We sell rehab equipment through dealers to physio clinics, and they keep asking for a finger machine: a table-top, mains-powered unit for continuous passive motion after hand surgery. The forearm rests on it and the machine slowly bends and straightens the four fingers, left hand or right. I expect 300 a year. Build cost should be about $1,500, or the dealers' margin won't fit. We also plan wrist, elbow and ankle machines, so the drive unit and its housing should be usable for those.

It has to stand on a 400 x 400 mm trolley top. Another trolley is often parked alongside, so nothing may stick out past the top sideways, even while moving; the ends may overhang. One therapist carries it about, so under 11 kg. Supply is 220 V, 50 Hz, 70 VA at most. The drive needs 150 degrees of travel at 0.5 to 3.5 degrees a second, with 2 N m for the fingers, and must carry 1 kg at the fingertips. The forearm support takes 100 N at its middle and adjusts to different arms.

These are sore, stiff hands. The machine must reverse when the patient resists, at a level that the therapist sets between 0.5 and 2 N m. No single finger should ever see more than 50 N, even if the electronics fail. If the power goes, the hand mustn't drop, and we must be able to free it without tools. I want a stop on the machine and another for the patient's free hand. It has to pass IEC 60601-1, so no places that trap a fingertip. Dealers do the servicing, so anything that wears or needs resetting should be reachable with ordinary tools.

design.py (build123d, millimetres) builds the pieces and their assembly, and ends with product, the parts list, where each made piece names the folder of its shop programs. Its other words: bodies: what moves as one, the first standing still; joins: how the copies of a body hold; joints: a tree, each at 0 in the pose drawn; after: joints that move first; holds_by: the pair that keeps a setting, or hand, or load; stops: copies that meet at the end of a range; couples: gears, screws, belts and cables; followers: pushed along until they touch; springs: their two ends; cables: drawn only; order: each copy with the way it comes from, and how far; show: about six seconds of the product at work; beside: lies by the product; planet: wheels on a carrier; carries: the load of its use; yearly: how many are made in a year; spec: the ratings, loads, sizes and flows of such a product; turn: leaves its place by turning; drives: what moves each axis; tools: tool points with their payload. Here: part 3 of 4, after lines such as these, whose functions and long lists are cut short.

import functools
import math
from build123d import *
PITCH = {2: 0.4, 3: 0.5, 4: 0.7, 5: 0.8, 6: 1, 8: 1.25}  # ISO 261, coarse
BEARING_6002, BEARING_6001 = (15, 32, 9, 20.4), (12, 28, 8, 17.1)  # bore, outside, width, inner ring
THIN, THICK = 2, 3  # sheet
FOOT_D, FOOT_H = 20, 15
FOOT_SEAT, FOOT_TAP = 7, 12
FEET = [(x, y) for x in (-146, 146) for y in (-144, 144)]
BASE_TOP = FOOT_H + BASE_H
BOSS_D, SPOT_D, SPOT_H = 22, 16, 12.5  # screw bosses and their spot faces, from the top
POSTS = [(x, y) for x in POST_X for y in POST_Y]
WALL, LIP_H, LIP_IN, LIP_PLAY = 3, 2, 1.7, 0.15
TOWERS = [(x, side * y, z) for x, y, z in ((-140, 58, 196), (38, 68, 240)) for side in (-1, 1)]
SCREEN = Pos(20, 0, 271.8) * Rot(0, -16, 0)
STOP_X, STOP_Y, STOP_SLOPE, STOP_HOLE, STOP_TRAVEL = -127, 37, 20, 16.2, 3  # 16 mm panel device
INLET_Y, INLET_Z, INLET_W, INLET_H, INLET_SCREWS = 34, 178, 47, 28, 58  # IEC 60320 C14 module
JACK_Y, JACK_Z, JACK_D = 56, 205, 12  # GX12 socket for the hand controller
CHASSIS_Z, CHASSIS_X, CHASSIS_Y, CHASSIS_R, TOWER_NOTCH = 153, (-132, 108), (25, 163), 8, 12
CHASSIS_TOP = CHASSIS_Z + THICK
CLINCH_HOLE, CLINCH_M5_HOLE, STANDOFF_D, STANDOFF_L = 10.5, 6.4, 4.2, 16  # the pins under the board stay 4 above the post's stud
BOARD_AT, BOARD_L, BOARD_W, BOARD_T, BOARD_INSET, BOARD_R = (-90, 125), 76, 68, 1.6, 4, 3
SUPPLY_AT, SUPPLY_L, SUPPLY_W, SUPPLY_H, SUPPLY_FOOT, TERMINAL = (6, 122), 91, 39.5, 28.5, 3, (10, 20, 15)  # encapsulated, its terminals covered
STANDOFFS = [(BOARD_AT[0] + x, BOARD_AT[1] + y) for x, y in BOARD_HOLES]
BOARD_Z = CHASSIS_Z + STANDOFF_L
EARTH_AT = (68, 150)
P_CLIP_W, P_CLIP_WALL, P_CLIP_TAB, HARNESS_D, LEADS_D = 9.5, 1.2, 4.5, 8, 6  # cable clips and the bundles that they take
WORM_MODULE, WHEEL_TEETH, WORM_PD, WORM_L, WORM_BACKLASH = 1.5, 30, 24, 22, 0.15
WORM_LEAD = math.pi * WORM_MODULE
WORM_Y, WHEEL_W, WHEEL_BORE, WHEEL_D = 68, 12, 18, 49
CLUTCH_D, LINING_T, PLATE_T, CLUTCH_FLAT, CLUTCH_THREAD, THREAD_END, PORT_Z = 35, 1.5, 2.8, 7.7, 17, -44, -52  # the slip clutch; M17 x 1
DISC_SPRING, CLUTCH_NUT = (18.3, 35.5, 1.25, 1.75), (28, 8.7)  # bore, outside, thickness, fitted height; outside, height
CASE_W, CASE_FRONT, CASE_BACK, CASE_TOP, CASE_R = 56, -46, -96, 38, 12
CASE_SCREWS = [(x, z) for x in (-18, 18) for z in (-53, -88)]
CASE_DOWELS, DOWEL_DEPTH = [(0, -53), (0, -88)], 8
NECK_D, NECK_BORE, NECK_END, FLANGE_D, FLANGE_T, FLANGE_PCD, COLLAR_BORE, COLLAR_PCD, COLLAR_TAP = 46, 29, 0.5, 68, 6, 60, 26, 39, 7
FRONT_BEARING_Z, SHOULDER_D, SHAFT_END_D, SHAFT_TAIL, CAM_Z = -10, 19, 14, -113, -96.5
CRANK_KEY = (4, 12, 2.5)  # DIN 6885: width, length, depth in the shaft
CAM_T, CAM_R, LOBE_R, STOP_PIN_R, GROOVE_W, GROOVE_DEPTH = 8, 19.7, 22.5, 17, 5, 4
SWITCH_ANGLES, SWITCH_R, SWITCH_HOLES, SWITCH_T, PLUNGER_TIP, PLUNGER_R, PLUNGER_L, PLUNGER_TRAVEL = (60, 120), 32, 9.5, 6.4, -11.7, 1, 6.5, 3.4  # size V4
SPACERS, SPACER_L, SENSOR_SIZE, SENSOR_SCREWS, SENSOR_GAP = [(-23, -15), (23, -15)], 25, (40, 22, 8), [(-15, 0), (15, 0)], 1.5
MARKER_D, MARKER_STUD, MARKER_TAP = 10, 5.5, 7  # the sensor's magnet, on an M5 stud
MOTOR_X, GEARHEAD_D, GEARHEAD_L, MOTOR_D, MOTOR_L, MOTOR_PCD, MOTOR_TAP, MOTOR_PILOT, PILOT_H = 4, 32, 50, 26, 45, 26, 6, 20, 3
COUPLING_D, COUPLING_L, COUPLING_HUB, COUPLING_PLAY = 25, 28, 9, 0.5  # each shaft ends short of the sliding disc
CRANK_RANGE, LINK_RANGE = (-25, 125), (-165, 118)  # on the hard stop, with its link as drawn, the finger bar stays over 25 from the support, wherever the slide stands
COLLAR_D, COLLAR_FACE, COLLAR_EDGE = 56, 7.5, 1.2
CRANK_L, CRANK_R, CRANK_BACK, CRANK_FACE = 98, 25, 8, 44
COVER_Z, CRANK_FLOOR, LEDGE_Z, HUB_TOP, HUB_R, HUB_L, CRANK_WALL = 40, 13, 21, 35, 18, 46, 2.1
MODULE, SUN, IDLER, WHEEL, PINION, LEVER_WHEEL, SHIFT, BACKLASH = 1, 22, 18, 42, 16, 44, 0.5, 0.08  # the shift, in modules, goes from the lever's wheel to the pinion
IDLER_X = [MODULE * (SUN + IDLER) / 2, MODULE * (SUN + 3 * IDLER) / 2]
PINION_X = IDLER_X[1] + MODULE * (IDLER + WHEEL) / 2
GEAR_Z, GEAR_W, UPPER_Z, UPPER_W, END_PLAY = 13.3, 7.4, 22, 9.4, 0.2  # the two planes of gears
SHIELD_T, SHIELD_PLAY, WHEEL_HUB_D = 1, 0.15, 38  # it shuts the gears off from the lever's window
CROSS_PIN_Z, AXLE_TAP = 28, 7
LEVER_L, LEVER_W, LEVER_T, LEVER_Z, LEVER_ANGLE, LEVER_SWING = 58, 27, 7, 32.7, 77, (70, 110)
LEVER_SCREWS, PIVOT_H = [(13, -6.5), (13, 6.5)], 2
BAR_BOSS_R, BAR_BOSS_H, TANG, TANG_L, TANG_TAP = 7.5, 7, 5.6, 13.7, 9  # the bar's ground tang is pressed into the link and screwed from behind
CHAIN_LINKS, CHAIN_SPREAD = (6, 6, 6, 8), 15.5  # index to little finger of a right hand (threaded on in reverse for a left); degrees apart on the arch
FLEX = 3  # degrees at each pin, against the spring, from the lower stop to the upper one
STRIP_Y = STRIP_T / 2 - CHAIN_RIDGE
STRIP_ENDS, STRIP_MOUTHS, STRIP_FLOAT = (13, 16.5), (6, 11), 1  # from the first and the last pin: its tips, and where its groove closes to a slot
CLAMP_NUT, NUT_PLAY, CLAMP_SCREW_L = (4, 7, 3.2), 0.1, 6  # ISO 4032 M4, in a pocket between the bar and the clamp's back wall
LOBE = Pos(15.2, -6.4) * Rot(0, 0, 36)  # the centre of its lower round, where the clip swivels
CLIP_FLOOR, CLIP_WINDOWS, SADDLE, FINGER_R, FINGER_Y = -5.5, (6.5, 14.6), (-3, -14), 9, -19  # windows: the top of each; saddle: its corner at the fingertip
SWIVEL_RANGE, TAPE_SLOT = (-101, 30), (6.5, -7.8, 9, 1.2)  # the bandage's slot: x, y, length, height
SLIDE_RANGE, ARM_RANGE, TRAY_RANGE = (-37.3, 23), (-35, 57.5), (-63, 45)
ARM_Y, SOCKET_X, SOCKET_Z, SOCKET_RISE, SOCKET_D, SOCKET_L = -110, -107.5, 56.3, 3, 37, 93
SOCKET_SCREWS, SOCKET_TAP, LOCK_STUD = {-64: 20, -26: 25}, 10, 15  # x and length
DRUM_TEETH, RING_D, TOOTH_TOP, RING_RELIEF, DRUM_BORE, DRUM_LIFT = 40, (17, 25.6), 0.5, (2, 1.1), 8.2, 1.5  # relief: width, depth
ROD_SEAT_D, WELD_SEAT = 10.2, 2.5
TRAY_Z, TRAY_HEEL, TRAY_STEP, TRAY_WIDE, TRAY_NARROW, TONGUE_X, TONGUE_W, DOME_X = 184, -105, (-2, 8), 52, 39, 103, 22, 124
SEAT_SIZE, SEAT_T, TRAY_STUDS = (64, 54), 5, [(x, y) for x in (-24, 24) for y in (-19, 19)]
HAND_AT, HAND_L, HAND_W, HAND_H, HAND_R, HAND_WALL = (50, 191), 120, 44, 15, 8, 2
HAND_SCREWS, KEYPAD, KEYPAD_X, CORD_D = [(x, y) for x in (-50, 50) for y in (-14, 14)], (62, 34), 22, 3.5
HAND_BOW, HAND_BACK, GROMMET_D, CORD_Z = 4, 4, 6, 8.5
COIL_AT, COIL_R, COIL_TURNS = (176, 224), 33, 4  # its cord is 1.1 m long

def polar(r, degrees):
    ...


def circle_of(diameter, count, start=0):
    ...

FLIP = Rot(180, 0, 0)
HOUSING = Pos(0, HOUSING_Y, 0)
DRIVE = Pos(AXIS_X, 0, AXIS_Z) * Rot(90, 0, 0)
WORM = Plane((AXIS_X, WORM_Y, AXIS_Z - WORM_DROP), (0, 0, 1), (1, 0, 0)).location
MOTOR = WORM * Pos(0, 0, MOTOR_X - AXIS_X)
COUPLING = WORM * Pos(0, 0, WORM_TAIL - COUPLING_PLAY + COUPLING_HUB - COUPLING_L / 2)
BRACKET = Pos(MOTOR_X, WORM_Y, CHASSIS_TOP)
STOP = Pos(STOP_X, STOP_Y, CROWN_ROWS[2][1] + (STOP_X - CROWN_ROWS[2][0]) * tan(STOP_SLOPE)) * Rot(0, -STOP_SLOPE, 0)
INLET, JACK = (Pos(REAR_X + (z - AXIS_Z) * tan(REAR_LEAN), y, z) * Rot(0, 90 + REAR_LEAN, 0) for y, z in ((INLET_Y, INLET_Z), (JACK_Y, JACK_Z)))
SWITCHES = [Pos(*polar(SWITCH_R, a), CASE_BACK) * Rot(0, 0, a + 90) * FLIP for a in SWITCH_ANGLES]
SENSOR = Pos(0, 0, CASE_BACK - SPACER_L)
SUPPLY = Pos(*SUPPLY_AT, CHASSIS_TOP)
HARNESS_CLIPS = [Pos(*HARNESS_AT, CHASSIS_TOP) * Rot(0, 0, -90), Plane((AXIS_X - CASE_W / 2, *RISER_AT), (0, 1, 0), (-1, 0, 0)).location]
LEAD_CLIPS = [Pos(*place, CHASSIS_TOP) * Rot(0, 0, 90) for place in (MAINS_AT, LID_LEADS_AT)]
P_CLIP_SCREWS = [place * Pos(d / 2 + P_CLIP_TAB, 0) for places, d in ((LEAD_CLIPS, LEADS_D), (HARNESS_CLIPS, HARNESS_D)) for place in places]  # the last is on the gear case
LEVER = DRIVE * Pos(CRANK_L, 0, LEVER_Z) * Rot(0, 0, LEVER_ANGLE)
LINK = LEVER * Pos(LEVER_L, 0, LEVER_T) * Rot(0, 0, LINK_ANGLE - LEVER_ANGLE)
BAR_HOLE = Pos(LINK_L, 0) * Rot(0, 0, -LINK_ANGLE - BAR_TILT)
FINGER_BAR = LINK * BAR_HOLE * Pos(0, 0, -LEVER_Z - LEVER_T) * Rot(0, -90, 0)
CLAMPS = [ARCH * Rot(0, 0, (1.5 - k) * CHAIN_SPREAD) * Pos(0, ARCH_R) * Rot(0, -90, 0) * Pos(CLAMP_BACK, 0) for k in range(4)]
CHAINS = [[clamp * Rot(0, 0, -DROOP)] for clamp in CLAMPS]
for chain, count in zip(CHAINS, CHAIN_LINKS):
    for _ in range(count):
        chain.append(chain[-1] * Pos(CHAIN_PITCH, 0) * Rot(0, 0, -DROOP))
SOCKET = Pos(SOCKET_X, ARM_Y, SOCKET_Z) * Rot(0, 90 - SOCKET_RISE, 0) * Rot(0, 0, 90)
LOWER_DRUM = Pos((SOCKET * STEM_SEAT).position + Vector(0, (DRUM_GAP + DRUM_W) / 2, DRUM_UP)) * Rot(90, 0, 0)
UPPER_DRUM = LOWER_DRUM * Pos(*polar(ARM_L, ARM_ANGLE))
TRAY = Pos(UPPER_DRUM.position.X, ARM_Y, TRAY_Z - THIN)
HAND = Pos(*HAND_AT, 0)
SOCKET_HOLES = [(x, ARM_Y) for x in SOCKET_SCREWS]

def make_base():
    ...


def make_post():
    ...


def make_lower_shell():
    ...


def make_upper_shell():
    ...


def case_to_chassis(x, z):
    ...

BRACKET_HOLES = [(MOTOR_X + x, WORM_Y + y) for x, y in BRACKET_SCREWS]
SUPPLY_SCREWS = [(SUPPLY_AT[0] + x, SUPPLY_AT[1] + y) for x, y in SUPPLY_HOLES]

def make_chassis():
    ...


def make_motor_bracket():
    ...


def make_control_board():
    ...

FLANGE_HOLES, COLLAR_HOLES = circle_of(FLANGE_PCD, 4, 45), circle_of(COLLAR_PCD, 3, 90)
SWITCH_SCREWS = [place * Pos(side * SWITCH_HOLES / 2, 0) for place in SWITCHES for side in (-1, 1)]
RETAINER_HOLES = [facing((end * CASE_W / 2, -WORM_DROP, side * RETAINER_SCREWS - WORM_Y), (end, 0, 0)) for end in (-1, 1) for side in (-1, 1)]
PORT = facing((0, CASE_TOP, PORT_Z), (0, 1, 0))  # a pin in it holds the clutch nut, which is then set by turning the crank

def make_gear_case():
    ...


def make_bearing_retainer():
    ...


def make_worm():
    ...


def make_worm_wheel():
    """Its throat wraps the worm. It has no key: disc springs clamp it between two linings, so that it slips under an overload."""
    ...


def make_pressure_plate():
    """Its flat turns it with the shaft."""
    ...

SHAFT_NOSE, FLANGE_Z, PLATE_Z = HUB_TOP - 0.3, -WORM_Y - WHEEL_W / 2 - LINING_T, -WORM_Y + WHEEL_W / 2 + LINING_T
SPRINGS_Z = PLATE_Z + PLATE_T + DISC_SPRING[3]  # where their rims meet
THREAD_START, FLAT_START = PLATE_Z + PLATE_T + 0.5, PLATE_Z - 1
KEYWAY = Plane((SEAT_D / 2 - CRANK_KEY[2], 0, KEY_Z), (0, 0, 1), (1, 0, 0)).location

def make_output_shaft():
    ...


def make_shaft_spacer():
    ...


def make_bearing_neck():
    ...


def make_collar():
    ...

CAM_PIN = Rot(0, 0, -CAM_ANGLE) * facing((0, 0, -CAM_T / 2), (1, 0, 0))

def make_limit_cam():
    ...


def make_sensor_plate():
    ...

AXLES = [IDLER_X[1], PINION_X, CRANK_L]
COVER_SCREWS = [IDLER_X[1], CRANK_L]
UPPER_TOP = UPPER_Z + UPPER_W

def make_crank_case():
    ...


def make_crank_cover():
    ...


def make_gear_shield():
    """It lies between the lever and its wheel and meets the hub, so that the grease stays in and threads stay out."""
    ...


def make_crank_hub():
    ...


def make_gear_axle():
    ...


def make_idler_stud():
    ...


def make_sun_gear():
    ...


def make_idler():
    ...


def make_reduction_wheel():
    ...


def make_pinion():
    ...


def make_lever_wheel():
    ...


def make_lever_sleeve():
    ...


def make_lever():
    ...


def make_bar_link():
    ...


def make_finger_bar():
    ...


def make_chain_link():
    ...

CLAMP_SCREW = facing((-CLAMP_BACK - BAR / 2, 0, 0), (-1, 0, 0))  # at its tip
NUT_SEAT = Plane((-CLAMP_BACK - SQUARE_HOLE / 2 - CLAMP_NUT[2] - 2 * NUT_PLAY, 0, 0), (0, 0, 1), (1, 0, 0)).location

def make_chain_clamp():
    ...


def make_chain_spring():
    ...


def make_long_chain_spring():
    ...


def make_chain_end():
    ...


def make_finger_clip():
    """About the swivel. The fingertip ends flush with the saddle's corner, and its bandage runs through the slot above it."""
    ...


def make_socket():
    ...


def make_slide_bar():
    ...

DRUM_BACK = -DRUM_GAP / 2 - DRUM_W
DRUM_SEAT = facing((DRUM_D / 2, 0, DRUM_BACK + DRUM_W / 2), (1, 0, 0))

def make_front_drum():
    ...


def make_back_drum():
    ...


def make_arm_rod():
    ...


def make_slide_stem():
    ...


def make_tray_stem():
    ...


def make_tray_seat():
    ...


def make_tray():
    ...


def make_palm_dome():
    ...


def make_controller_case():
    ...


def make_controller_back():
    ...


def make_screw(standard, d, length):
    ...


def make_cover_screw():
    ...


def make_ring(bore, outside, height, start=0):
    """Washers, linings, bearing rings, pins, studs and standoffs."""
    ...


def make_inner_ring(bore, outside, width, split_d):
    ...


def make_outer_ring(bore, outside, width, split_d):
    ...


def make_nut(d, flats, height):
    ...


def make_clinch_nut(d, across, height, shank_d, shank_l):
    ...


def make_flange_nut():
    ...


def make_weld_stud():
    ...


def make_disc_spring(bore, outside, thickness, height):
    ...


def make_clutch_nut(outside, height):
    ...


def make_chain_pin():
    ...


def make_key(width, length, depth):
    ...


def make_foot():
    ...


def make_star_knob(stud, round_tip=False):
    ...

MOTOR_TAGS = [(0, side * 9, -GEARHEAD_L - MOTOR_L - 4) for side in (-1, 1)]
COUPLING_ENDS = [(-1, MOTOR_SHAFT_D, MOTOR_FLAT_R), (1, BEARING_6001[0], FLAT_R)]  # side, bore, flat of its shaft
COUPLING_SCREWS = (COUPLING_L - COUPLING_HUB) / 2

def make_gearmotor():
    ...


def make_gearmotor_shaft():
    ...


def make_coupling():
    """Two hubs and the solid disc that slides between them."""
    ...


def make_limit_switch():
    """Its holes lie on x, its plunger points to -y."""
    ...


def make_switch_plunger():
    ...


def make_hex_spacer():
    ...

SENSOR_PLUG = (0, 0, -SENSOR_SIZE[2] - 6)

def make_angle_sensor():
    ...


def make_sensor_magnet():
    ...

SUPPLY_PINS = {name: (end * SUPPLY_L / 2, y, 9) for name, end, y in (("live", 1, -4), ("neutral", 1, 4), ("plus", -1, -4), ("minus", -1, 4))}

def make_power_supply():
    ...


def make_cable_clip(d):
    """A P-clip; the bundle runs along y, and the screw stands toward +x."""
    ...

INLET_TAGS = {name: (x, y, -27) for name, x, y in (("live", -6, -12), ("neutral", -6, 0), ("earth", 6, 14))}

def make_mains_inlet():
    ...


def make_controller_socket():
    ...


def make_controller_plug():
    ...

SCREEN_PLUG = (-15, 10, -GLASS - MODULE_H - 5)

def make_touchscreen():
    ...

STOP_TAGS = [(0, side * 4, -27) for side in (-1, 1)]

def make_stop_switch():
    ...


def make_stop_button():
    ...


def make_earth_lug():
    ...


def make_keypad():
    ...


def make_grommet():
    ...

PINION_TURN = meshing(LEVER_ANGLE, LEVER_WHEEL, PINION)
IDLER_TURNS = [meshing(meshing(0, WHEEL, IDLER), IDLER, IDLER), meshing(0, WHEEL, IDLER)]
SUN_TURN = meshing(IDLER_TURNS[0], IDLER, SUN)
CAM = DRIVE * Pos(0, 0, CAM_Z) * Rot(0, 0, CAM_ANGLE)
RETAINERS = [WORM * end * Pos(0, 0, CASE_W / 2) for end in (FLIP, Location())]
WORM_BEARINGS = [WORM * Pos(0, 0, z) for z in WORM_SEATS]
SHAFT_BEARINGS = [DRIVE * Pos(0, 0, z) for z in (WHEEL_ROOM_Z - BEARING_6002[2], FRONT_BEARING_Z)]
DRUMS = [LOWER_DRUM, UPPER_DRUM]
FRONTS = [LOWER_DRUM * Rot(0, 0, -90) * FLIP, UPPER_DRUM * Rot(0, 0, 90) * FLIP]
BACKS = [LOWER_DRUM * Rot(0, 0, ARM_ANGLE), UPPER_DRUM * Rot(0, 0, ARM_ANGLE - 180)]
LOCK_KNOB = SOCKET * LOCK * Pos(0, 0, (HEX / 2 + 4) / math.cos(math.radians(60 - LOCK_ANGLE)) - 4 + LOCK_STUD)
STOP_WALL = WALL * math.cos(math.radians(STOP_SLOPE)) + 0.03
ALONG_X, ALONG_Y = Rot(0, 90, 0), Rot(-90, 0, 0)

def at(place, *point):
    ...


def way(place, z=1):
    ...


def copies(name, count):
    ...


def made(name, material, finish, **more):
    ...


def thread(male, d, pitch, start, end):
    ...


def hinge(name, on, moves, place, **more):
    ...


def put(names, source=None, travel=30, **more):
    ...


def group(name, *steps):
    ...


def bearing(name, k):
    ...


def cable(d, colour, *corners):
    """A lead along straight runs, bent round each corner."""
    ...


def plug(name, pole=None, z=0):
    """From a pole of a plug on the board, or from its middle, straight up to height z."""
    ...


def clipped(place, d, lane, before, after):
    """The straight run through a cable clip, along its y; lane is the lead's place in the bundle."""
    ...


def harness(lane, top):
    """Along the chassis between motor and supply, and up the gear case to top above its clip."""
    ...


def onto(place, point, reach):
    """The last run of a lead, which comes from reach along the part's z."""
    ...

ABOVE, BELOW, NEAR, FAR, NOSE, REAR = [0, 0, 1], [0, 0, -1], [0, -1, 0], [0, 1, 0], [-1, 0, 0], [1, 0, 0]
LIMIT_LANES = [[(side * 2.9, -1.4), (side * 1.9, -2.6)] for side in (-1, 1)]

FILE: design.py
CORD_COIL = [at(Pos(*COIL_AT), *polar(COIL_R, 45 * k - 90), CORD_D / 2 + k / 2) for k in range(8 * COIL_TURNS - 2, -1, -1)]
ALUMINIUM, STAINLESS, ACETAL, BRONZE, SHEET = "aluminium 6061-T6", "stainless steel 304", "acetal (POM)", "phosphor bronze", "steel DC01"
HARD_ALUMINIUM, STEEL, GLASS_NYLON, SPRING_STEEL = "aluminium 7075-T6", "structural steel S355", "PA6-GF30", "stainless spring steel 301"
GEARMOTOR = "coreless DC gear motor 32 mm, planetary 246:1, 24 V 6 W, 22 rpm, 42 mN m/A, run at 0.06 A at most"
STOP_UNIT = "emergency stop switch 16 mm, mushroom head, latching, 1 NC, 3 A"
SWITCH_UNIT = "subminiature limit switch V4, long-overtravel plunger (opens at 1.2 of 3.4 mm), 30 V 1 A"
FINGERS = ["index", "middle", "ring", "little"]
LINKS = [[f"Chain link-{sum(CHAIN_LINKS[:k]) + i + 1}" for i in range(n)] + [f"Chain end-{k + 1}"] for k, n in enumerate(CHAIN_LINKS)]
PINS = [[f"Chain pin-{sum(CHAIN_LINKS[:k]) + k + i + 1}" for i in range(n + 1)] for k, n in enumerate(CHAIN_LINKS)]
FORKS = [[f"Chain clamp-{k + 1}", *links[:-1]] for k, links in enumerate(LINKS)]
KNUCKLES = [[f"{finger} {i + 1}" for i in range(len(links))] for finger, links in zip(FINGERS, LINKS)]
SWIVELS = [f"{finger} clip" for finger in FINGERS]
STRIPS = [*copies("Chain spring", 3), "Long chain spring-1"]
SLACKEN = 360 * DRUM_LIFT / PITCH[8]


def slackened(on):
    return {"knob 1": on * SLACKEN, "knob 2": on * SLACKEN, "knob 3": on * 180, "arm.slide": on * DRUM_LIFT, "tray.slide": -on * DRUM_LIFT}


def stroke(crank, flex, swivel):
    return {"crank": crank, **{name: flex for chain in KNUCKLES for name in chain}, **dict.fromkeys(SWIVELS, swivel)}


if __name__ == "__main__":
    post, foot, idler, axle, clamp, link, chain_end, clip = make_post(), make_foot(), make_idler(), make_gear_axle(), make_chain_clamp(), make_chain_link(), make_chain_end(), make_finger_clip()
    front, back, knob, switch, spacer, clinch_nut = make_front_drum(), make_back_drum(), make_star_knob(25), make_limit_switch(), make_hex_spacer(), make_clinch_nut(8, 12.7, 5.5, CLINCH_HOLE + 0.09, 1.4)
    pin, strip, retainer, disc_spring, cover_screw = make_chain_pin(), make_chain_spring(), make_bearing_retainer(), make_disc_spring(*DISC_SPRING), make_cover_screw()
    assembly = Compound(children=[
        Pos(0, 0, FOOT_H) * make_base(),  # Base-1
        *[Pos(x, y, FOOT_H) * FLIP * foot for x, y in FEET],  # Foot
        *[Pos(x, y, FOOT_H - FOOT_SEAT) * FLIP * make_screw("ISO4762", 5, 16) for x, y in FEET],  # Foot screw
        *[Pos(x, y, BASE_TOP) * post for x, y in POSTS],  # Post
        *[Pos(x, y, BASE_TOP - SPOT_H) * FLIP * make_screw("ISO4762", 8, 25) for x, y in POSTS],  # Post screw
        HOUSING * make_lower_shell(),  # Lower shell-1
        HOUSING * make_upper_shell(),  # Upper shell-1
        *[HOUSING * Pos(x, y, z - WALL) * FLIP * make_screw("TAPPING", 4.2, 16) for x, y, z in TOWERS],  # Shell screw
        HOUSING * SCREEN * make_touchscreen(),  # Touchscreen-1
        HOUSING * STOP * make_stop_switch(),  # Stop switch-1
        HOUSING * STOP * make_stop_button(),  # Stop button-1
        HOUSING * STOP * Pos(0, 0, -STOP_WALL) * FLIP * make_nut(16, 19, 3),  # Stop nut-1
        HOUSING * INLET * make_mains_inlet(),  # Mains inlet-1
        *[HOUSING * INLET * Pos(0, side * INLET_SCREWS / 2, 2) * make_screw("ISO10642", 3, 10) for side in (-1, 1)],  # Inlet screw
        *[HOUSING * INLET * Pos(0, side * INLET_SCREWS / 2, -WALL) * FLIP * make_nut(3, 5.5, 4) for side in (-1, 1)],  # Inlet nut
        HOUSING * JACK * make_controller_socket(),  # Controller socket-1
        HOUSING * JACK * Pos(0, 0, -WALL) * FLIP * make_nut(JACK_D, 15, 2.5),  # Socket nut-1
        HOUSING * JACK * make_controller_plug(),  # Controller plug-1
        Pos(0, 0, CHASSIS_Z) * make_chassis(),  # Chassis-1
        *[Pos(x, y, CHASSIS_TOP) * clinch_nut for x, y in POSTS],  # Clinch nut
        *[Pos(x, y, CHASSIS_Z) * make_ring(3, STANDOFF_D, STANDOFF_L) for x, y in STANDOFFS],  # Standoff
        Pos(*BOARD_AT, BOARD_Z) * make_control_board(),  # Control board-1
        SUPPLY * make_power_supply(),  # Power supply-1
        *[Pos(x, y, CHASSIS_TOP + SUPPLY_FOOT) * make_screw("ISO7045", 3, 6) for x, y in SUPPLY_SCREWS],  # Supply screw
        *[place * make_cable_clip(LEADS_D) for place in LEAD_CLIPS],  # Lead clip
        *[place * make_cable_clip(HARNESS_D) for place in HARNESS_CLIPS],  # Harness clip
        *[place * Pos(0, 0, 2 * P_CLIP_WALL) * make_screw("ISO7045", 3, 6) for place in P_CLIP_SCREWS],  # Clip screw
        *[Pos(x, y, BOARD_Z + BOARD_T) * make_screw("ISO7045", 3, 6) for x, y in STANDOFFS],  # Board screw
        Pos(*EARTH_AT, CHASSIS_Z) * make_ring(0, 4, 10),  # Earth stud-1
        Pos(*EARTH_AT, CHASSIS_TOP) * make_earth_lug(),  # Earth lug-1
        Pos(*EARTH_AT, CHASSIS_TOP + 0.8) * make_flange_nut(),  # Earth nut-1
        BRACKET * make_motor_bracket(),  # Motor bracket-1
        *[Pos(x, y, CHASSIS_Z) * FLIP * make_clinch_nut(5, 8.7, 2, CLINCH_M5_HOLE, 0.9) for x, y in BRACKET_HOLES],  # Bracket nut
        *[Pos(x, y, CHASSIS_TOP + THICK) * make_screw("ISO7380", 5, 8) for x, y in BRACKET_HOLES],  # Bracket screw
        MOTOR * make_gearmotor(),  # Gearmotor-1
        MOTOR * make_gearmotor_shaft(),  # Gearmotor shaft-1
        *[MOTOR * Pos(x, y, THICK) * make_screw("ISO7380", 3, 8) for x, y in circle_of(MOTOR_PCD, 4, 45)],  # Motor screw
        COUPLING * make_coupling(),  # Coupling-1
        *[COUPLING * Pos(flat + 8, 0, side * COUPLING_SCREWS) * ALONG_X * make_screw("ISO4026", 4, 8) for side, _, flat in COUPLING_ENDS],  # Coupling screw
        DRIVE * make_gear_case(),  # Gear case-1
        *[Pos(*case_to_chassis(*p), CHASSIS_Z) * FLIP * make_screw("ISO7380", 5, 12) for p in CASE_SCREWS],  # Case screw
        *[Pos(*case_to_chassis(*p), CHASSIS_Z) * make_ring(0, 4, 10) for p in CASE_DOWELS],  # Case dowel
        WORM * make_worm(),  # Worm-1
        *[place * make_inner_ring(*BEARING_6001) for place in WORM_BEARINGS],  # Worm bearing inner
        *[place * make_outer_ring(*BEARING_6001) for place in WORM_BEARINGS],  # Worm bearing outer
        *[place * retainer for place in RETAINERS],  # Bearing retainer
        *[DRIVE * place * Pos(0, 0, THICK) * make_screw("ISO7380", 4, 10) for place in RETAINER_HOLES],  # Retainer screw
        DRIVE * PORT * make_screw("ISO7380", 5, 8),  # Port screw-1
        DRIVE * make_output_shaft(),  # Output shaft-1
        DRIVE * Pos(0, 0, -WORM_Y) * make_worm_wheel(),  # Worm wheel-1
        *[DRIVE * Pos(0, 0, z) * make_ring(DISC_SPRING[0], CLUTCH_D, LINING_T) for z in (FLANGE_Z, PLATE_Z - LINING_T)],  # Clutch lining

        DRIVE * Pos(0, 0, PLATE_Z) * make_pressure_plate(),  # Pressure plate-1
        *[DRIVE * Pos(0, 0, SPRINGS_Z) * side * disc_spring for side in (FLIP, Location())],  # Disc spring
        DRIVE * Pos(0, 0, SPRINGS_Z + DISC_SPRING[3]) * make_clutch_nut(*CLUTCH_NUT),  # Clutch nut-1
        DRIVE * KEYWAY * make_key(*CRANK_KEY),  # Crank key-1
        DRIVE * make_shaft_spacer(),  # Shaft spacer-1
        *[place * make_inner_ring(*BEARING_6002) for place in SHAFT_BEARINGS],  # Shaft bearing inner
        *[place * make_outer_ring(*BEARING_6002) for place in SHAFT_BEARINGS],  # Shaft bearing outer
        DRIVE * make_bearing_neck(),  # Bearing neck-1
        *[DRIVE * Pos(x, y, CASE_FRONT + FLANGE_T) * make_screw("ISO4762", 4, 12) for x, y in FLANGE_HOLES],  # Neck screw
        DRIVE * make_collar(),  # Collar-1
        *[DRIVE * Pos(x, y, COLLAR_FACE) * make_screw("ISO10642", 3, 12) for x, y in COLLAR_HOLES],  # Collar screw
        CAM * make_limit_cam(),  # Limit cam-1
        CAM * CAM_PIN * Pos(0, 0, -15) * make_ring(0, 4, 30),  # Cam pin-1
        CAM * Pos(STOP_PIN_R, 0, -CAM_T) * make_ring(0, 4, 12),  # Stop pin-1
        *[DRIVE * place * switch for place in SWITCHES],  # Limit switch
        *[DRIVE * place * make_switch_plunger() for place in SWITCHES],  # Switch plunger
        *[DRIVE * place * Pos(0, 0, SWITCH_T) * make_screw("ISO7045", 2, 12) for place in SWITCH_SCREWS],  # Switch screw
        *[DRIVE * Pos(x, y, CASE_BACK) * FLIP * spacer for x, y in SPACERS],  # Hex spacer
        DRIVE * SENSOR * make_sensor_plate(),  # Sensor plate-1
        *[DRIVE * SENSOR * Pos(x, y, -THIN) * FLIP * make_screw("ISO7045", 3, 6) for x, y in SPACERS],  # Plate screw
        DRIVE * SENSOR * Pos(0, 0, -THIN) * make_angle_sensor(),  # Angle sensor-1
        *[DRIVE * SENSOR * Pos(x, y) * make_screw("ISO7045", 3, 6) for x, y in SENSOR_SCREWS],  # Sensor screw
        DRIVE * Pos(0, 0, SHAFT_TAIL) * make_sensor_magnet(),  # Sensor magnet-1
        DRIVE * Rot(0, 0, SUN_TURN) * make_sun_gear(),  # Sun gear-1
        DRIVE * make_crank_case(),  # Crank case-1
        DRIVE * Pos(0, 0, LEDGE_Z) * make_crank_hub(),  # Crank hub-1
        DRIVE * Pos(IDLER_X[0], -22.5, CROSS_PIN_Z) * ALONG_Y * make_ring(0, 4, 45),  # Cross pin-1
        DRIVE * Pos(0, 0, HUB_TOP) * make_ring(5.3, 15, 1.2),  # Hub washer-1
        DRIVE * Pos(0, 0, HUB_TOP + 1.2) * make_screw("ISO7380", 5, 10),  # Hub screw-1
        DRIVE * Pos(IDLER_X[0], 0) * make_idler_stud(),  # Idler stud-1
        *[DRIVE * Pos(x, 0) * axle for x in AXLES],  # Gear axle
        *[DRIVE * Pos(x, 0) * Rot(0, 0, turn) * idler for x, turn in zip(IDLER_X, IDLER_TURNS)],  # Idler
        DRIVE * Pos(PINION_X, 0) * make_reduction_wheel(),  # Reduction wheel-1
        DRIVE * Pos(PINION_X, 0) * Rot(0, 0, PINION_TURN) * make_pinion(),  # Pinion-1
        DRIVE * Pos(CRANK_L, 0) * make_lever_sleeve(),  # Lever sleeve-1
        LEVER * Pos(0, 0, -LEVER_Z) * make_lever_wheel(),  # Lever wheel-1
        DRIVE * Pos(0, 0, (UPPER_TOP + LEVER_Z - SHIELD_T) / 2) * make_gear_shield(),  # Gear shield-1
        LEVER * make_lever(),  # Lever-1
        *[LEVER * Pos(x, y, LEVER_T) * make_screw("ISO10642", 4, 16) for x, y in LEVER_SCREWS],  # Lever screw
        DRIVE * Pos(0, 0, COVER_Z) * make_crank_cover(),  # Crank cover-1
        *[DRIVE * Pos(x, 0, CRANK_FACE) * cover_screw for x in COVER_SCREWS],  # Cover screw
        LINK * make_bar_link(),  # Bar link-1
        LINK * Pos(0, 0, -LEVER_T) * FLIP * make_screw("ISO7380", 6, 12),  # Link screw-1
        FINGER_BAR * make_finger_bar(),  # Finger bar-1
        LINK * BAR_HOLE * Pos(0, 0, -BAR_BOSS_H) * FLIP * make_ring(3.2, 9, 0.8),  # Bar washer-1
        LINK * BAR_HOLE * Pos(0, 0, -BAR_BOSS_H - 0.8) * FLIP * make_screw("ISO7380", 3, 8),  # Bar screw-1
        *[place * clamp for place in CLAMPS],  # Chain clamp
        *[place * NUT_SEAT * make_nut(*CLAMP_NUT) for place in CLAMPS],  # Clamp nut
        *[place * CLAMP_SCREW * Pos(0, 0, CLAMP_SCREW_L) * make_screw("ISO4026", 4, CLAMP_SCREW_L) for place in CLAMPS],  # Clamp screw
        *[place * strip for place in CLAMPS[:-1]],  # Chain spring
        CLAMPS[-1] * make_long_chain_spring(),  # Long chain spring-1
        *[place * link for chain in CHAINS for place in chain[:-1]],  # Chain link
        *[place * pin for chain in CHAINS for place in chain],  # Chain pin
        *[chain[-1] * chain_end for chain in CHAINS],  # Chain end
        *[chain[-1] * LOBE * clip for chain in CHAINS],  # Finger clip
        SOCKET * make_socket(),  # Socket-1
        *[Pos(x, y, BASE_TOP - SPOT_H) * FLIP * make_screw("ISO4762", 5, SOCKET_SCREWS[x]) for x, y in SOCKET_HOLES[:1]],  # Socket screw
        *[Pos(x, y, BASE_TOP - SPOT_H) * FLIP * make_screw("ISO4762", 5, SOCKET_SCREWS[x]) for x, y in SOCKET_HOLES[1:]],  # Slide stop screw
        LOCK_KNOB * Rot(0, 0, 58) * make_star_knob(LOCK_STUD, True),  # Slide knob-1
        SOCKET * make_slide_bar(),  # Slide bar-1
        FRONTS[0] * DRUM_SEAT * Pos(0, 0, -WELD_SEAT) * make_slide_stem(),  # Slide stem-1
        *[place * front for place in FRONTS],  # Front drum
        *[place * back for place in BACKS],  # Back drum
        BACKS[0] * DRUM_SEAT * Pos(0, 0, -WELD_SEAT) * make_arm_rod(),  # Arm rod-1
        *[place * Pos(0, 0, -DRUM_BACK) * make_ring(8.4, 16, 1.6) for place in DRUMS],  # Drum washer
        *[place * Pos(0, 0, 1.6 - DRUM_BACK) * Rot(0, 0, turn) * knob for place, turn in zip(DRUMS, (67, 39))],  # Drum knob
        FRONTS[1] * DRUM_SEAT * Pos(0, 0, -WELD_SEAT) * make_tray_stem(),  # Tray stem-1
        TRAY * make_tray_seat(),  # Tray seat-1
        TRAY * make_tray(),  # Tray-1
        *[TRAY * Pos(x, y) * make_weld_stud() for x, y in TRAY_STUDS],  # Tray stud
        *[TRAY * Pos(x, y, -SEAT_T) * FLIP * make_flange_nut() for x, y in TRAY_STUDS],  # Tray nut
        TRAY * Pos(DOME_X, 0, THIN) * make_palm_dome(),  # Palm dome-1
        TRAY * Pos(DOME_X, 0) * FLIP * make_screw("ISO7380", 4, 10),  # Dome screw-1
        HAND * make_controller_case(),  # Controller case-1
        HAND * make_controller_back(),  # Controller back-1
        *[HAND * Pos(x, y, 2.6) * FLIP * make_screw("TAPPING", 2.9, 9.5) for x, y in HAND_SCREWS],  # Controller screw
        HAND * Pos(KEYPAD_X, 0, HAND_H - 0.6) * make_keypad(),  # Keypad-1
        HAND * Pos(HAND_L / 2, 0, CORD_Z) * ALONG_X * make_grommet(),  # Grommet-1
    ])

product = {
    "name": "Finger CPM machine",
    "yearly": 300,
    "pieces": {
        **made("Base", "aluminium A356", "black paint"),
        **made("Post", ALUMINIUM, "black paint"),
        **made("Lower shell", "ABS V0", "white plastic"),
        **made("Upper shell", "ABS V0", "white plastic"),
        **made("Chassis", SHEET, "zinc steel"),
        **made("Motor bracket", SHEET, "zinc steel"),
        **made("Bearing retainer", SHEET, "zinc steel"),
        **made("Sensor plate", "aluminium 5052-H32", "aluminium"),
        **made("Control board", "FR4", "green plastic"),
        **made("Gear case", ALUMINIUM, "aluminium"),
        **made("Worm", "alloy steel 42CrMo4", "steel"),
        **made("Output shaft", "steel C45", "steel", threads=[thread(True, CLUTCH_THREAD, 1, (0, 0, THREAD_END), (0, 0, THREAD_START))]),
        **made("Pressure plate", STEEL, "steel"),
        **made("Shaft spacer", ALUMINIUM, "aluminium"),
        **made("Bearing neck", ALUMINIUM, "aluminium"),
        **made("Collar", ALUMINIUM, "aluminium"),
        **made("Limit cam", HARD_ALUMINIUM, "aluminium"),
        **made("Sun gear", "steel C45", "steel"),
        **made("Crank case", ALUMINIUM, "aluminium"),
        **made("Crank cover", ALUMINIUM, "aluminium"),
        **made("Crank hub", HARD_ALUMINIUM, "aluminium"),
        **made("Gear axle", "stainless steel 303", "stainless steel"),
        **made("Idler stud", "stainless steel 303", "stainless steel"),
        **made("Idler", BRONZE, "bronze"),
        **made("Reduction wheel", "steel C45", "steel"),
        **made("Pinion", BRONZE, "bronze"),
        **made("Lever wheel", "steel C45", "steel"),
        **made("Lever sleeve", BRONZE, "bronze"),
        **made("Lever", ALUMINIUM, "aluminium"),
        **made("Bar link", HARD_ALUMINIUM, "aluminium"),
        **made("Finger bar", "stainless steel 420", "stainless steel"),
        **made("Chain clamp", GLASS_NYLON, "white plastic"),
        **made("Chain link", GLASS_NYLON, "white plastic"),
        **made("Chain end", GLASS_NYLON, "black plastic"),
        **made("Finger clip", ACETAL, "white plastic"),
        **made("Socket", ALUMINIUM, "black paint"),
        **made("Slide bar", STEEL, "chrome"),
        **made("Slide stem", STEEL, "chrome"),
        **made("Front drum", STEEL, "chrome"),
        **made("Back drum", STEEL, "chrome"),
        **made("Arm rod", STEEL, "chrome"),
        **made("Tray stem", STEEL, "chrome"),
        **made("Tray seat", STEEL, "chrome"),
        **made("Tray", STEEL, "black paint"),
        **made("Palm dome", ACETAL, "black plastic"),
        **made("Controller case", "PA12", "white plastic"),
        **made("Controller back", "PA12", "white plastic"),
        **made("Gear shield", ACETAL, "white plastic"),
        **made("Chain spring", SPRING_STEEL, "stainless steel"),
        **made("Long chain spring", SPRING_STEEL, "stainless steel"),
        **{name: {"bought": size} for name, size in {
            "Foot screw": "ISO4762 M5x16", "Post screw": "ISO4762 M8x25", "Shell screw": "TAPPING 4.2x16", "Inlet screw": "ISO10642 M3x10", "Inlet nut": "ISO10511 M3",
            "Standoff": "STANDOFF M3x16", "Board screw": "ISO7045 M3x6", "Earth stud": "STUD M4x10", "Bracket nut": "CLINCH M5", "Bracket screw": "ISO7380 M5x8",
            "Supply screw": "ISO7045 M3x6", "Clip screw": "ISO7045 M3x6", "Port screw": "ISO7380 M5x8",
            "Motor screw": "ISO7380 M3x8", "Coupling screw": "ISO4026 M4x8", "Case screw": "ISO7380 M5x12", "Case dowel": "ISO2338 4x10", "Retainer screw": "ISO7380 M4x10",
            "Worm bearing inner": "BEARING 6001", "Worm bearing outer": "BEARING 6001", "Shaft bearing inner": "BEARING 6002", "Shaft bearing outer": "BEARING 6002",
            "Neck screw": "ISO4762 M4x12", "Collar screw": "ISO10642 M3x12", "Cam pin": "ISO2338 4x30", "Switch screw": "ISO7045 M2x12",
            "Plate screw": "ISO7045 M3x6", "Sensor screw": "ISO7045 M3x6", "Cross pin": "ISO2338 4x45", "Hub screw": "ISO7380 M5x10", "Lever screw": "ISO10642 M4x16",
            "Bar screw": "ISO7380 M3x8", "Clamp nut": "ISO4032 M4", "Clamp screw": "ISO4026 M4x6", "Slide stop screw": "ISO4762 M5x25",
            "Socket screw": "ISO4762 M5x20", "Drum washer": "ISO7089 M8", "Dome screw": "ISO7380 M4x10", "Controller screw": "TAPPING 2.9x9.5"}.items()},
        "Tray stud": {"bought": "weld stud ISO 13918 PT M4 x 10", "material": "steel", "finish": "steel", "grams": 1.2, "threads": [thread(True, 4, 0.7, (0, 0, -1.5), (0, 0, -10))]},
        **dict.fromkeys(("Tray nut", "Earth nut"), {"bought": "serrated flange nut DIN 6923 M4", "material": "steel", "finish": "zinc steel", "grams": 1.3,
                                                    "threads": [thread(False, 4, 0.7, (0, 0, 0), (0, 0, 4.5))]}),
        "Cover screw": {"bought": "countersunk screw with cross recess, ISO 7046 M3 x 8", "material": STAINLESS, "finish": "stainless steel", "grams": 0.5,
                        "threads": [thread(True, 3, 0.5, (0, 0, -1.7), (0, 0, -8))]},
        "Link screw": {"bought": "ISO7380 M6x12", "finish": "stainless steel"},
        "Foot": {"bought": "screw-on rubber foot 20 x 15 with steel washer", "material": "rubber", "finish": "black rubber", "grams": 6},
        "Clinch nut": {"bought": "self-clinching nut M8, steel", "material": "steel", "finish": "zinc steel", "grams": 4, "threads": [thread(False, 8, 1.25, (0, 0, -1.4), (0, 0, 5.5))]},
        "Worm wheel": {"bought": "throated worm wheel, module 1.5, 30 teeth, for a single-start worm of 24, bore 18", "material": BRONZE, "finish": "bronze", "grams": 145},
        "Clutch lining": {"bought": "oil-proof friction lining for torque limiters, 35 x 18.3 x 1.5", "material": "phenolic laminate", "finish": "brown plastic", "grams": 2},
        "Disc spring": {"bought": "disc spring DIN 2093 B 35.5, 2.25 high when free, 1.28 kN as fitted", "material": "spring steel", "finish": "blackened steel", "grams": 7},
        "Clutch nut": {"bought": "slotted lock nut GUK M17 x 1 with nylon insert", "material": "steel", "finish": "zinc steel", "grams": 20,
                       "threads": [thread(False, CLUTCH_THREAD, 1, (0, 0, 0), (0, 0, CLUTCH_NUT[1]))]},
        "Stop pin": {"bought": "hardened dowel pin ISO 8734 4 m6 x 12", "material": "bearing steel 100Cr6", "finish": "steel", "grams": 1.2},
        "Crank key": {"bought": "parallel key DIN 6885 A 4 x 4 x 12", "material": "steel", "finish": "steel", "grams": 1.4},
        "Hub washer": {"bought": "large washer ISO 7093 M5", "material": "steel", "finish": "zinc steel", "grams": 1.5},
        "Bar washer": {"bought": "large washer ISO 7093 M3", "material": STAINLESS, "finish": "stainless steel", "grams": 0.3},
        "Chain pin": {"bought": "hinge pin for plastics 3 x 12, knurled at one end, stainless", "material": STAINLESS, "finish": "stainless steel", "grams": 0.66},
        "Hex spacer": {"bought": "hexagon spacer M3 x 25, male and female", "material": "brass", "finish": "brass", "grams": 5,
                       "threads": [thread(True, 3, 0.5, (0, 0, 0), (0, 0, -6)), thread(False, 3, 0.5, (0, 0, SPACER_L), (0, 0, SPACER_L - 8))]},
        "Drum knob": {"bought": "five-lobe star knob 35 with stud M8 x 25", "material": "PA6-GF30", "finish": "black plastic", "grams": 26, "threads": [thread(True, 8, 1.25, (0, 0, 0), (0, 0, -25))]},
        "Slide knob": {"bought": "five-lobe star knob 35 with round-tipped stud M8 x 15", "material": "PA6-GF30", "finish": "black plastic", "grams": 23,
                       "threads": [thread(True, 8, 1.25, (0, 0, 0), (0, 0, 4 - LOCK_STUD))]},
        "Gearmotor": {"bought": GEARMOTOR, "material": "steel", "finish": "zinc steel", "grams": 320,
                      "threads": [thread(False, 3, 0.5, (x, y, 0), (x, y, -MOTOR_TAP)) for x, y in circle_of(MOTOR_PCD, 4, 45)]},
        "Gearmotor shaft": {"bought": GEARMOTOR, "material": "steel", "finish": "steel", "grams": 8},
        "Coupling": {"bought": "Oldham coupling 25 x 28, blind bores 6 and 12, set screw type", "material": "aluminium", "finish": "aluminium", "grams": 28,
                     "threads": [thread(False, 4, 0.7, (COUPLING_D / 2, 0, side * COUPLING_SCREWS), (bore / 2, 0, side * COUPLING_SCREWS)) for side, bore, _ in COUPLING_ENDS]},
        "Limit switch": {"bought": SWITCH_UNIT, "material": "PBT-GF30", "finish": "black plastic", "grams": 2},
        "Switch plunger": {"bought": SWITCH_UNIT, "material": "PBT-GF30", "finish": "red plastic", "grams": 0.1},
        "Angle sensor": {"bought": "touchless Hall angle sensor, two channels, 5 V 0.1 W, 4-pole socket", "material": "PBT-GF30", "finish": "blue plastic", "grams": 12,
                         "threads": [thread(False, 3, 0.5, (x, y, 0), (x, y, -6)) for x, y in SENSOR_SCREWS]},
        "Sensor magnet": {"bought": "position marker for Hall angle sensors, magnet in a hexagon head, M5", "material": "brass", "finish": "brass", "grams": 7,
                          "threads": [thread(True, 5, 0.8, (0, 0, 0), (0, 0, MARKER_STUD))]},
        "Power supply": {"bought": "encapsulated medical power supply, covered screw terminals, 230 V to 24 V, 30 W, 2 x MOPP", "material": "PC V0", "finish": "black plastic", "grams": 125},
        **{name: {"bought": f"nylon P-clip for a bundle of {d} mm", "material": "PA6", "finish": "white plastic", "grams": 0.6} for name, d in (("Lead clip", LEADS_D), ("Harness clip", HARNESS_D))},
        "Mains inlet": {"bought": "mains inlet IEC 60320 C14 with two-pole switch and two fuses T1A, 250 V", "material": "PA6-GF30 V0", "finish": "black plastic", "grams": 45},
        "Earth lug": {"bought": "crimp ring terminal M4", "material": "copper", "finish": "tin", "grams": 1},
        "Touchscreen": {"bought": "serial colour touchscreen 4 inch with cover glass and bonding tape, 5 V 1.2 W", "material": "glass", "finish": "#202226 plastic", "grams": 95},
        "Stop switch": {"bought": STOP_UNIT, "material": "PA6", "finish": "black plastic", "grams": 11, "threads": [thread(True, 16, 1, (0, 0, 0), (0, 0, -12))]},
        "Stop button": {"bought": STOP_UNIT, "material": "PA6", "finish": "#c0282e plastic", "grams": 4},
        "Stop nut": {"bought": "panel nut M16 x 1", "material": "PA6", "finish": "black plastic", "grams": 1, "threads": [thread(False, 16, 1, (0, 0, 0), (0, 0, 3))]},
        "Controller socket": {"bought": "panel socket GX12, 4 poles, keyed", "material": "zinc", "finish": "chrome", "grams": 6,
                              "threads": [thread(True, 12, 1, (0, 0, 0), (0, 0, -8)), thread(True, 12, 1, (0, 0, 2), (0, 0, 8))]},
        "Socket nut": {"bought": "panel nut M12 x 1", "material": "brass", "finish": "chrome", "grams": 2, "threads": [thread(False, 12, 1, (0, 0, 0), (0, 0, 2.5))]},
        "Controller plug": {"bought": "cable plug GX12, 4 poles, keyed", "material": "zinc", "finish": "chrome", "grams": 10, "threads": [thread(False, 12, 1, (0, 0, 2.5), (0, 0, 8))]},
        "Keypad": {"bought": "self-adhesive keypad, 2 keys (start 1 NO, stop 1 NC), with tail connector", "material": "PET", "finish": "black plastic", "grams": 4},
        "Grommet": {"bought": "strain relief grommet for 3.5 mm cable", "material": "rubber", "finish": "black rubber", "grams": 1},
    },
    "bodies": {
        "frame": ["Base-1"],
        "stop button": ["Stop button-1"],
        **{f"plunger {k}": [f"Switch plunger-{k}"] for k in (1, 2)},
        "worm": ["Worm-1", *copies("Worm bearing inner", 2), "Coupling-1", *copies("Coupling screw", 2), "Gearmotor shaft-1"],
        # Under an overload the worm wheel turns on its shaft; it is listed with it
        "crank": ["Output shaft-1", "Worm wheel-1", *copies("Clutch lining", 2), "Pressure plate-1", *copies("Disc spring", 2), "Clutch nut-1", "Crank key-1", "Shaft spacer-1", *copies("Shaft bearing inner", 2),
                  "Limit cam-1", "Cam pin-1", "Stop pin-1", "Sensor magnet-1", "Crank case-1", "Crank hub-1", "Cross pin-1", "Hub washer-1", "Hub screw-1", "Idler stud-1", *copies("Gear axle", 3),
                  "Gear shield-1", "Crank cover-1", *copies("Cover screw", 2)],
        "idler 1": ["Idler-1"],
        "idler 2": ["Idler-2"],
        "reduction": ["Reduction wheel-1", "Pinion-1"],
        "lever": ["Lever-1", "Lever wheel-1", "Lever sleeve-1", *copies("Lever screw", 2)],
        "finger bar": ["Bar link-1", "Link screw-1", "Finger bar-1", "Bar washer-1", "Bar screw-1", *copies("Chain clamp", 4), *copies("Clamp nut", 4), *copies("Clamp screw", 4), *STRIPS, *(pins[0] for pins in PINS)],
        **{name: [link, *PINS[k][i + 1:i + 2]] for k in range(4) for i, (name, link) in enumerate(zip(KNUCKLES[k], LINKS[k]))},
        **{name: [f"Finger clip-{k}"] for k, name in enumerate(SWIVELS, 1)},
        "slide": ["Slide bar-1", "Slide stem-1", "Front drum-1"],
        "arm": ["Arm rod-1", *copies("Back drum", 2)],
        **{f"knob {k}": [f"Drum knob-{k}", f"Drum washer-{k}"] for k in (1, 2)},
        "knob 3": ["Slide knob-1"],
        "tray": ["Front drum-2", "Tray stem-1", "Tray seat-1", "Tray-1", *copies("Tray stud", 4), *copies("Tray nut", 4), "Palm dome-1", "Dome screw-1"],
    },
    # The screws of motor, coupling, collar, sensor, hub, lever, cover and finger bar go in with thread locker, which isn't listed
    "joins": [
        # These are clinched
        *[[name, "Chassis-1", "press"] for name in (*copies("Clinch nut", 4), *copies("Bracket nut", 2), *copies("Standoff", 4), "Earth stud-1")],
        *[[name, "Tray-1", "weld"] for name in copies("Tray stud", 4)],
        *[[name, "Gear case-1", "press"] for name in copies("Case dowel", 2)],
        *[[name, "Worm-1", "press"] for name in copies("Worm bearing inner", 2)],
        *[[name, "Output shaft-1", "press"] for name in copies("Shaft bearing inner", 2)],
        *[[name, "Crank case-1", "press"] for name in ("Idler stud-1", *copies("Gear axle", 3), "Cross pin-1")],
        *[[pin, fork_of, "press"] for pins, forks in zip(PINS, FORKS) for pin, fork_of in zip(pins, forks)],
        ["Stop pin-1", "Limit cam-1", "press"], ["Cam pin-1", "Limit cam-1", "press"], ["Sun gear-1", "Collar-1", "press"], ["Pinion-1", "Reduction wheel-1", "press"],
        ["Lever sleeve-1", "Lever wheel-1", "press"], ["Lever sleeve-1", "Lever-1", "press"], ["Finger bar-1", "Bar link-1", "press"],
        *[[f"Finger clip-{k}", f"Chain end-{k}", "snap"] for k in range(1, 5)],
        # TIG fillets
        ["Slide stem-1", "Slide bar-1", "weld"], ["Slide stem-1", "Front drum-1", "weld"], ["Arm rod-1", "Back drum-1", "weld"], ["Arm rod-1", "Back drum-2", "weld"],
        ["Tray stem-1", "Front drum-2", "weld"], ["Tray stem-1", "Tray seat-1", "weld"],
        ["Touchscreen-1", "Upper shell-1", "glue"], ["Keypad-1", "Controller case-1", "glue"], ["Grommet-1", "Controller case-1", "snap"],
    ],
    "joints": [
        hinge("crank", "frame", "crank", DRIVE, range=list(CRANK_RANGE)),
        hinge("worm", "frame", "worm", WORM * FLIP),
        *[hinge(name, "crank", name, DRIVE * Pos(x, 0, GEAR_Z)) for name, x in (("idler 1", IDLER_X[0]), ("idler 2", IDLER_X[1]), ("reduction", PINION_X))],
        hinge("lever", "crank", "lever", LEVER),
        # The link screw is slackened with a key before the link is set; it is listed with the link
        hinge("bar link", "lever", "finger bar", LINK, range=list(LINK_RANGE), holds_by=["Link screw-1", "Lever-1"]),
        *[hinge(name, on, name, place * FLIP, range=[0, FLEX], holds_by="load") for names, chain in zip(KNUCKLES, CHAINS) for name, on, place in zip(names, ["finger bar", *names], chain)],
        *[hinge(name, names[-1], name, chain[-1] * LOBE * FLIP, range=list(SWIVEL_RANGE), holds_by="load") for name, names, chain in zip(SWIVELS, KNUCKLES, CHAINS)],
        {"name": "slide", "type": "slide", "on": "frame", "moves": "slide", "at": at(SOCKET, 0, 0, SOCKET_L / 2), "axis": way(SOCKET), "range": list(SLIDE_RANGE),
         "after": {"knob 3": 180}, "holds_by": ["Slide knob-1", "Slide bar-1"]},
        # Each knob is slackened, the teeth part, and the drum turns by whole teeth.
        # The drums have no stops and go further when both are turned; each range ends where the tray meets something with the other drum as drawn
        *[hinge(name, on, name, DRUMS[k - 1], type="turn-slide", range={"slide": sorted((0, lift)), "turn": list(turn)}, after={f"knob {k}": SLACKEN, f"{name}.slide": lift},
                holds_by=[f"Back drum-{k}", f"Front drum-{k}"]) for k, name, on, lift, turn in ((1, "arm", "slide", DRUM_LIFT, ARM_RANGE), (2, "tray", "arm", -DRUM_LIFT, TRAY_RANGE))],
        *[hinge(f"knob {k}", on, f"knob {k}", place * FLIP, type="screw", pitch=PITCH[8], range=[0, turns * 360], comes_out=True)
          for k, on, place, turns in ((1, "arm", LOWER_DRUM, 8), (2, "arm", UPPER_DRUM, 8), (3, "frame", LOCK_KNOB, 6))],
        {"name": "stop button", "type": "slide", "on": "frame", "moves": "stop button", "at": at(HOUSING * STOP, 0, 0, 8), "axis": way(STOP, -1), "range": [0, STOP_TRAVEL],
         "holds_by": ["Stop button-1", "Stop switch-1"]},
        *[{"name": f"plunger {k + 1}", "type": "slide", "on": "frame", "moves": f"plunger {k + 1}", "at": at(DRIVE * place, 0, PLUNGER_TIP + PLUNGER_L - 1, SWITCH_T / 2), "axis": way(DRIVE * place * ALONG_Y),
           "range": [0, PLUNGER_TRAVEL]} for k, place in enumerate(SWITCHES)],
    ],
    "followers": [{"joint": f"plunger {k}", "between": [f"Switch plunger-{k}", "Limit cam-1"], "toward": -1} for k in (1, 2)],
    "stops": [{"joint": name, "at": end, "between": [link, fork_of]} for k in range(4) for name, link, fork_of in zip(KNUCKLES[k], LINKS[k], FORKS[k]) for end in (0, FLEX)]
    + [{"joint": name, "at": end, "between": [f"Finger clip-{k}", f"Chain end-{k}"]} for k, name in enumerate(SWIVELS, 1) for end in SWIVEL_RANGE]
    + [{"joint": "slide", "at": SLIDE_RANGE[0], "between": ["Front drum-1", "Socket-1"]}, {"joint": "slide", "at": SLIDE_RANGE[1], "between": ["Slide bar-1", "Slide stop screw-1"]}],
    "springs": [{"copy": name, "from": ["finger bar", at(place, -STRIP_ENDS[0], STRIP_Y, 0)], "to": [names[-1], at(chain[-1], STRIP_ENDS[1], STRIP_Y, 0)]}
                for name, place, names, chain in zip(STRIPS, CLAMPS, KNUCKLES, CHAINS)],
    "couples": [
        {"follows": "worm", "drive": "crank", "ratio": WHEEL_TEETH, "between": ["Worm-1", "Worm wheel-1"]},
        {"follows": "idler 1", "drive": "crank", "ratio": SUN / IDLER, "between": ["Idler-1", "Sun gear-1"], "planet": True},
        {"follows": "idler 2", "drive": "idler 1", "ratio": -1, "between": ["Idler-2", "Idler-1"]},
        {"follows": "reduction", "drive": "idler 2", "ratio": -IDLER / WHEEL, "between": ["Reduction wheel-1", "Idler-2"]},
        {"follows": "lever", "drive": "reduction", "ratio": -PINION / LEVER_WHEEL, "between": ["Lever wheel-1", "Pinion-1"]},
    ],
    # 22 rpm / 30 = 4.4 deg/s, run at 0.5 to 3.5. The worm locks itself. Over its idle 17 mA the motor takes 15 mA a N m, which the board reads as 110 counts. All gears are greased.
    # The processor reverses at a set torque on the crank, 0.5 to 2 N m over an idle run that is learnt for each angle, and when the angle sensor shows that the crank stands.
    # With the 0.6 N m that lift the crank, the highest setting asks 2.6 N m. The bridge's own limit follows the setting, and can't pass 0.06 A, or 2.8 N m.
    # The clutch is run in, and its nut is then set so that it slips at 2.9 N m. At the closed end that is 43 N on the middle clip alone, or 60 N on the little finger's, unless the clip snaps off first.
    "drives": [{"joint": "crank", "by": ["Gearmotor-1", "Gearmotor shaft-1"], "rated": 2, "peak": 2.8, "speed": 3.5, "brake": False}],
    "tools": [{"on": "Finger clip-2", "at": at(CHAINS[1][-1] * LOBE, TAPE_SLOT[0], FINGER_Y + FINGER_R, 0), "payload_kg": 1}],

    # Mains 220 V, 0.3 A: inlet with switch and fuses > live and neutral > power supply; earth > its own stud on the chassis.
    # Gear case, motor, posts and base are bonded to the chassis through bare screw seats.
    # 24 V, 1.3 A from the power supply > plug "supply" > fuse on the board > plug "stop" > the stop switch's closed contact > relay > surge resistor > motor bridge, 0.06 A at most
    # > choke, with a freewheel diode to each rail > shunt > plug "limits" > both limit switches in series, closed until the cam presses them, each with a diode to drive back off it > plug "motor" > gearmotor.
    # The relay's coil hangs behind the stop switch too: > fuse > plug "hand" > rear socket > the keypad's closed stop key > its start key, or the relay's own contact > coil > watchdog.
    # Either stop, an unplugged or broken cord, the processor, or 1.6 s without its pulse drops the relay, and only the start key pulls it in again.
    # 5 V, 1 A from the board's converter, ahead of the stop switch: processor; watchdog; touchscreen (plug "screen", serial); both channels of the angle sensor (plug "sensor", ADC).
    "cables": [
        *[cable(2, colour, *onto(HOUSING * INLET, INLET_TAGS[core], -9)[::-1], *clipped(LEAD_CLIPS[0], LEADS_D, (side * 1.2, 0), -16, 7), at(SUPPLY, *SUPPLY_PINS[core]))
          for core, colour, side in (("live", "brown", -1), ("neutral", "blue", 1))],
        cable(2, "green", *onto(HOUSING * INLET, INLET_TAGS["earth"], -8)[::-1], (EARTH_AT[0] + 24, EARTH_AT[1], CHASSIS_TOP + 1.5), (EARTH_AT[0] + 13, EARTH_AT[1], CHASSIS_TOP + 1.5)),
        *[cable(1.6, colour, *plug("supply", k, 196 - 3 * k), at(SUPPLY, x - 6.5, y, 40 - 3 * k), at(SUPPLY, x - 6.5, y, z), at(SUPPLY, x, y, z))
          for k, (pole, colour) in enumerate((("plus", "red"), ("minus", "black"))) for x, y, z in [SUPPLY_PINS[pole]]],
        *[cable(1.6, colour, *plug("motor", k, 201 + 3 * k), at(MOTOR, 17.5 + 3 * k, y, z - 20 + 3 * k), *onto(MOTOR, (0, y, z), 3 * k - 20))
          for k, (colour, (_, y, z)) in enumerate(zip(("red", "black"), MOTOR_TAGS))],
        # The leads of stop switch and screen lie in loops beyond their clip, so that the upper shell lifts off and is laid beside.
        *[cable(1.6, "red", *plug("stop", 2 * k, 208 + 2 * k), (-36 + 2 * k, 40, 208 + 2 * k), *clipped(LEAD_CLIPS[1], LEADS_D, (2 * k - 1, -1.7), -22 - 2 * k, 20 + 2 * k),
                (-80 - 2 * k, 40, 214), (-100 - 2.5 * k, 121 + 8 * k, 214 + 3 * k), (-100 - 2.5 * k, 121 + 8 * k, 188), *onto(HOUSING * STOP, tag, -14)) for k, tag in enumerate(STOP_TAGS)],
        cable(3.5, "grey", *plug("screen", z=204), (-84, 150, 224), (-86, 36, 220), *clipped(LEAD_CLIPS[1], LEADS_D, (0, 1), 28, -30), (-24, 40, 226), (10, 46, 226), *onto(HOUSING * SCREEN, SCREEN_PLUG, -30)),
        *[cable(1.2, "yellow", *plug("limits", 3 * n + k, 194 - 4 * n - 2 * k), (-70, 91, 194 - 4 * n - 2 * k), (-50 - 2 * n - k, 94, 194 - 4 * n - 2 * k), *harness(LIMIT_LANES[n][k], 34 - 4 * n - 2 * k),
                (52, 118 - 4 * n - 2 * k, 262 - 4 * n - 2 * k), *onto(DRIVE * place, (x, 5, SWITCH_T / 2 + 1.6), 18 - 4 * n - 2 * k))
          for n, place in enumerate(SWITCHES) for k, x in enumerate((-7.3, 7.3))],
        cable(3, "grey", *plug("sensor", z=200), (-50, 96, 200), *harness((0, -1.8), 18), (47, 150, 240), *onto(DRIVE * SENSOR * Pos(0, 0, -THIN), SENSOR_PLUG, -18)),
        cable(3.5, "grey", *plug("hand", z=204), (-46, 96, 204), *harness((0, 1.7), 22), (46, 144, 246), (62, 162, 222), *onto(HOUSING * JACK, (0, 0, -13), -24)),
        cable(CORD_D, "black", *onto(HOUSING * JACK, (0, 0, 30), 28)[::-1], (182, 150, 110), (COIL_AT[0] - COIL_R, HAND_AT[1], 24), *CORD_COIL, at(HAND, HAND_L / 2 + 30, 0, CORD_Z), at(HAND, KEYPAD_X + 3, 0, CORD_Z)),
    ],
    "order": [
        group("worm", put("Worm-1"), put(bearing("Worm", 1), NOSE, 30)),
        group("shaft", put("Output shaft-1"), put(bearing("Shaft", 1), FAR, 35),
              *[put(name, NEAR, 115) for name in ("Clutch lining-1", "Worm wheel-1", "Clutch lining-2", "Pressure plate-1", *copies("Disc spring", 2), "Clutch nut-1")]),
        group("collar", put("Collar-1"), put("Sun gear-1", NEAR, 10)),
        group("cam", put("Limit cam-1"), put("Stop pin-1", NEAR, 10)),
        group("sensor", put("Sensor plate-1"), put("Angle sensor-1", FAR, 10), put(copies("Sensor screw", 2), NEAR, 8)),
        # The worm is screwed in past the wheel's throat.
        group("drive", put("Gear case-1"), put(copies("Case dowel", 2), BELOW, 10), put("@shaft", NEAR, 70), put("@worm", NOSE, 60, lead=round(WORM_LEAD, 4), at=at(WORM, 0, 0, 0)),
              put("Bearing retainer-1", NOSE, 22), put(copies("Retainer screw", 4)[:2], NOSE, 12), put(bearing("Worm", 2), REAR, 12),
              put("Bearing retainer-2", REAR, 6), put(copies("Retainer screw", 4)[2:], REAR, 12), put("Port screw-1", ABOVE, 10), put("Harness clip-2", NOSE, 6), put("Clip screw-4", NOSE, 8),
              put("Shaft spacer-1", NEAR, 100), put("Bearing neck-1", NEAR, 90), put(copies("Neck screw", 4), NEAR, 14), put(bearing("Shaft", 2), NEAR, 50),
              put("@collar", NEAR, 40), put(copies("Collar screw", 3), NEAR, 14), put("@cam", FAR, 22), put("Cam pin-1", REAR, 40),
              *[put([f"Limit switch-{k}", f"Switch plunger-{k}"], FAR, 10) for k in (1, 2)], put(copies("Switch screw", 4), FAR, 14), put(copies("Hex spacer", 2), FAR, 10),
              put("Sensor magnet-1", FAR, 8), put("@sensor", FAR, 12), put(copies("Plate screw", 2), FAR, 8),
              put("Coupling-1", NOSE, 16), put("Coupling screw-2", ABOVE, 10)),
        group("motor", put("Motor bracket-1"), put(["Gearmotor-1", "Gearmotor shaft-1"], NOSE, 25), put(copies("Motor screw", 4), REAR, 12)),
        group("chassis", put("Chassis-1"), put(copies("Clinch nut", 4), ABOVE, 5), put([*copies("Bracket nut", 2), *copies("Standoff", 4), "Earth stud-1"], BELOW, 18),
              put(["Power supply-1", *copies("Lead clip", 2), "Harness clip-1"], ABOVE, 30), put([*copies("Supply screw", 2), *copies("Clip screw", 3)], ABOVE, 8),
              put("@drive", ABOVE, 10), put(copies("Case screw", 4), BELOW, 14), {"put": ["@motor"], "path": [[-18, 0, 0], [0, 0, 100]]}, put([*copies("Bracket screw", 2), "Coupling screw-1"], ABOVE, 10),
              put("Control board-1", ABOVE, 30), put(copies("Board screw", 4), ABOVE, 8), put("Earth lug-1", ABOVE, 10), put("Earth nut-1", ABOVE, 10)),
        group("lid", put("Upper shell-1"), put("Touchscreen-1", way(SCREEN), 22), put(["Stop switch-1", "Stop button-1"], way(STOP), 30), put("Stop nut-1", way(STOP, -1), 26)),
        group("head", put("Lower shell-1"), put("@chassis", ABOVE, 100), put(copies("Post", 4), BELOW, 20),
              put(["Mains inlet-1", "Controller socket-1"], way(INLET), 30), put(copies("Inlet screw", 2), way(INLET), 10),
              put(copies("Inlet nut", 2), way(INLET, -1), 5.2), put("Socket nut-1", way(JACK, -1), 11),
              put("@lid", ABOVE, 90), put(copies("Shell screw", 4), BELOW, 110)),
        group("reduction", put("Pinion-1"), put("Reduction wheel-1", FAR, 10)),
        group("lever", put("Lever sleeve-1"), put("Lever wheel-1", NEAR, 20), put("Gear shield-1", NEAR, 10), put("Lever-1", NEAR, 10), put(copies("Lever screw", 2), NEAR, 18)),
